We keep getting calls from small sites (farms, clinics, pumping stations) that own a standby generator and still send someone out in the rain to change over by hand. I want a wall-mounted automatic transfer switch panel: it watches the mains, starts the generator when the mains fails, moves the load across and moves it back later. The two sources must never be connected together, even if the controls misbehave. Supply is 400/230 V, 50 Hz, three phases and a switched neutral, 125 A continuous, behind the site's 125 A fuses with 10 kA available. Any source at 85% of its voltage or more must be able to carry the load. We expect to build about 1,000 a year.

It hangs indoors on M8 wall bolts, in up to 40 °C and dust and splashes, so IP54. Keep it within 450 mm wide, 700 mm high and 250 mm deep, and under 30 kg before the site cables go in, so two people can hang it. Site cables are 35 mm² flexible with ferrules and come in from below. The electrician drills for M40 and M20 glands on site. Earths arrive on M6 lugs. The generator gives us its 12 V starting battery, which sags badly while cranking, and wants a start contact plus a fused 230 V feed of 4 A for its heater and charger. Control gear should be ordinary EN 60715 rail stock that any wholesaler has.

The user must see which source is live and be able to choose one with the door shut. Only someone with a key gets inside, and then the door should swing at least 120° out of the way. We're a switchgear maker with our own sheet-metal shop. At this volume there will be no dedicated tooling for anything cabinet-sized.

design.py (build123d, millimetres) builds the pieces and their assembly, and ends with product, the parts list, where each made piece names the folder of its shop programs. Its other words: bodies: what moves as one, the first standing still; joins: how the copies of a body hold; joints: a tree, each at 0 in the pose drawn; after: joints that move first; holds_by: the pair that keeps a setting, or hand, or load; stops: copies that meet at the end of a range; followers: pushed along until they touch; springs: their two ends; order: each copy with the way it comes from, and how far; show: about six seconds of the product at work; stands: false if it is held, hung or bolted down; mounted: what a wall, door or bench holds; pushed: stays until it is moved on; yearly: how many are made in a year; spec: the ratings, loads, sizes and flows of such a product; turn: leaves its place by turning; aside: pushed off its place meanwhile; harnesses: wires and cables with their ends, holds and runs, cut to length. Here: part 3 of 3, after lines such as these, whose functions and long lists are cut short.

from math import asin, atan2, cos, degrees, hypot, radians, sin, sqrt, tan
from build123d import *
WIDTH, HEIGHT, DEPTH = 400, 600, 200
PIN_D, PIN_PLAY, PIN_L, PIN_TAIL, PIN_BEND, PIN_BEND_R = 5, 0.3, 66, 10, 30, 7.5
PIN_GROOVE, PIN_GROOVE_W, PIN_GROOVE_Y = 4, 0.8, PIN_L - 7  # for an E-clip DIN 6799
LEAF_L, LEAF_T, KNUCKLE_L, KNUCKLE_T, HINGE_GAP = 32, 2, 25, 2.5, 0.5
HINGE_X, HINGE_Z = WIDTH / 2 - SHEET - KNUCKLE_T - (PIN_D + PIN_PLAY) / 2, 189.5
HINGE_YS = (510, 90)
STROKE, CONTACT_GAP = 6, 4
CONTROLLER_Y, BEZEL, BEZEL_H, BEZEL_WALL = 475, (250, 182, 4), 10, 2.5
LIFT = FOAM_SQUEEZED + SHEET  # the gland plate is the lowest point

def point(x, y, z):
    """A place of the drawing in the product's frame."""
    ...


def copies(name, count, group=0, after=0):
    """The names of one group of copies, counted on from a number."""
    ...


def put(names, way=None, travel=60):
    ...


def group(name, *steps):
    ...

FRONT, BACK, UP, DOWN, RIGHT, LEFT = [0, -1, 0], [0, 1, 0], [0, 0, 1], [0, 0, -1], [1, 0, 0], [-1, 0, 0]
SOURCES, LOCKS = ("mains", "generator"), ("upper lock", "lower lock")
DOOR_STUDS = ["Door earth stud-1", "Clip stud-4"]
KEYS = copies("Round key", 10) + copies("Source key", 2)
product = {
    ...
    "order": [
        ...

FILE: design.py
        group("door", put("Door-1"), put([*copies("Knuckle", 2), *DOOR_STUDS], BACK), put("Door gasket-1", BACK),
              put("Warning sign-1", FRONT), put(copies("Sign rivet", 3), FRONT),
              *[put(copies(name, 2), way) for name, way in (("Lock seal", FRONT), ("Lock housing", FRONT), ("Lock nut", BACK), ("O-ring", FRONT),
                                                            ("Lock insert", FRONT), ("Cam", BACK), ("Cam washer", BACK))],
              put(copies("Spring washer", 2, after=4), BACK), put(copies("Cam screw", 2), BACK),
              group("controller", put("Bezel-1"), put(["Pane-1", *KEYS], FRONT), put("Overlay-1", FRONT),
                    group("board", put("Board-1"), put("Display-1", FRONT)), put("@board", BACK), put(copies("Board screw", 8), BACK)),
              put("Bezel gasket-1", FRONT), put("@controller", FRONT), put("Rear cover-1", BACK), put(copies("Clamp", 4), BACK),
              put(copies("Sheet screw", 4, after=8), BACK), put(["Door duct-1", "Conduit clip-2"], BACK),
              put(copies("Washer", 2, after=15), BACK), put(copies("Nut", 2, after=15), BACK), put("Door duct lid-1", BACK)),
        *[group(f"leaf {n}", put(f"Hinge leaf-{n}"), {"put": copies("Clinch nut", 2, n - 1), "path": [[3, 0, 0], [0, 20, 0]]}) for n in (1, 2)],
        put(["@leaf 1", "@leaf 2"], FRONT), put(copies("Spring washer", 4), LEFT), put(copies("Hinge screw", 4), LEFT),
        put("Hinge pin-1", DOWN, 80), put("Hinge pin-2", UP, 80),
        {"put": ["@door"], "path": [[0, 0.3, 0], [18, 0, 0], [0, -60, 0]], "aside": {"Hinge pin-1": [0, 0, LEAF_L - PIN_L], "Hinge pin-2": [0, 0, PIN_L - LEAF_L]}},
        *[{"put": [f"Pin clip-{n}"], "turn": {"at": point(HINGE_X, y + s * (PIN_GROOVE_Y - LEAF_L / 2 + 9), HINGE_Z), "axis": [s, 0, 0], "angle": 90}, "from": RIGHT, "travel": 30}
          for n, y, s in zip((1, 2), HINGE_YS, (1, -1))],
    ],
    "show": [
        {"light": True, "seconds": 0.6},
        {"move": dict.fromkeys(LOCKS, 90), "seconds": 0.8},
        {"move": {"door": 120}, "seconds": 2},
        {"move": {"mains": STROKE}, "seconds": 1, "steady": True},
        {"move": {"mains": 0}, "seconds": 0.6},
        {"move": {"generator": STROKE}, "seconds": 1, "steady": True},
    ],
    "spec": {
        "size": [WIDTH, DEPTH + BEZEL_H, HEIGHT + LIFT], "volts": 400, "amps": 125, "hz": 50, "ka": 10, "bil_kv": 6, "watts_lost": 60,
        "cooling": "AN", "ip": "IP54", "grams": 20000,
        "mates": [["Upper rail-1", "DIN rail"], ["Lower rail-1", "DIN rail"], ["Fuse holder-1", "DIN foot"], ["Load terminal-1", "DIN foot"], ["Earth stud-6", "stud M6"]],
    },
}
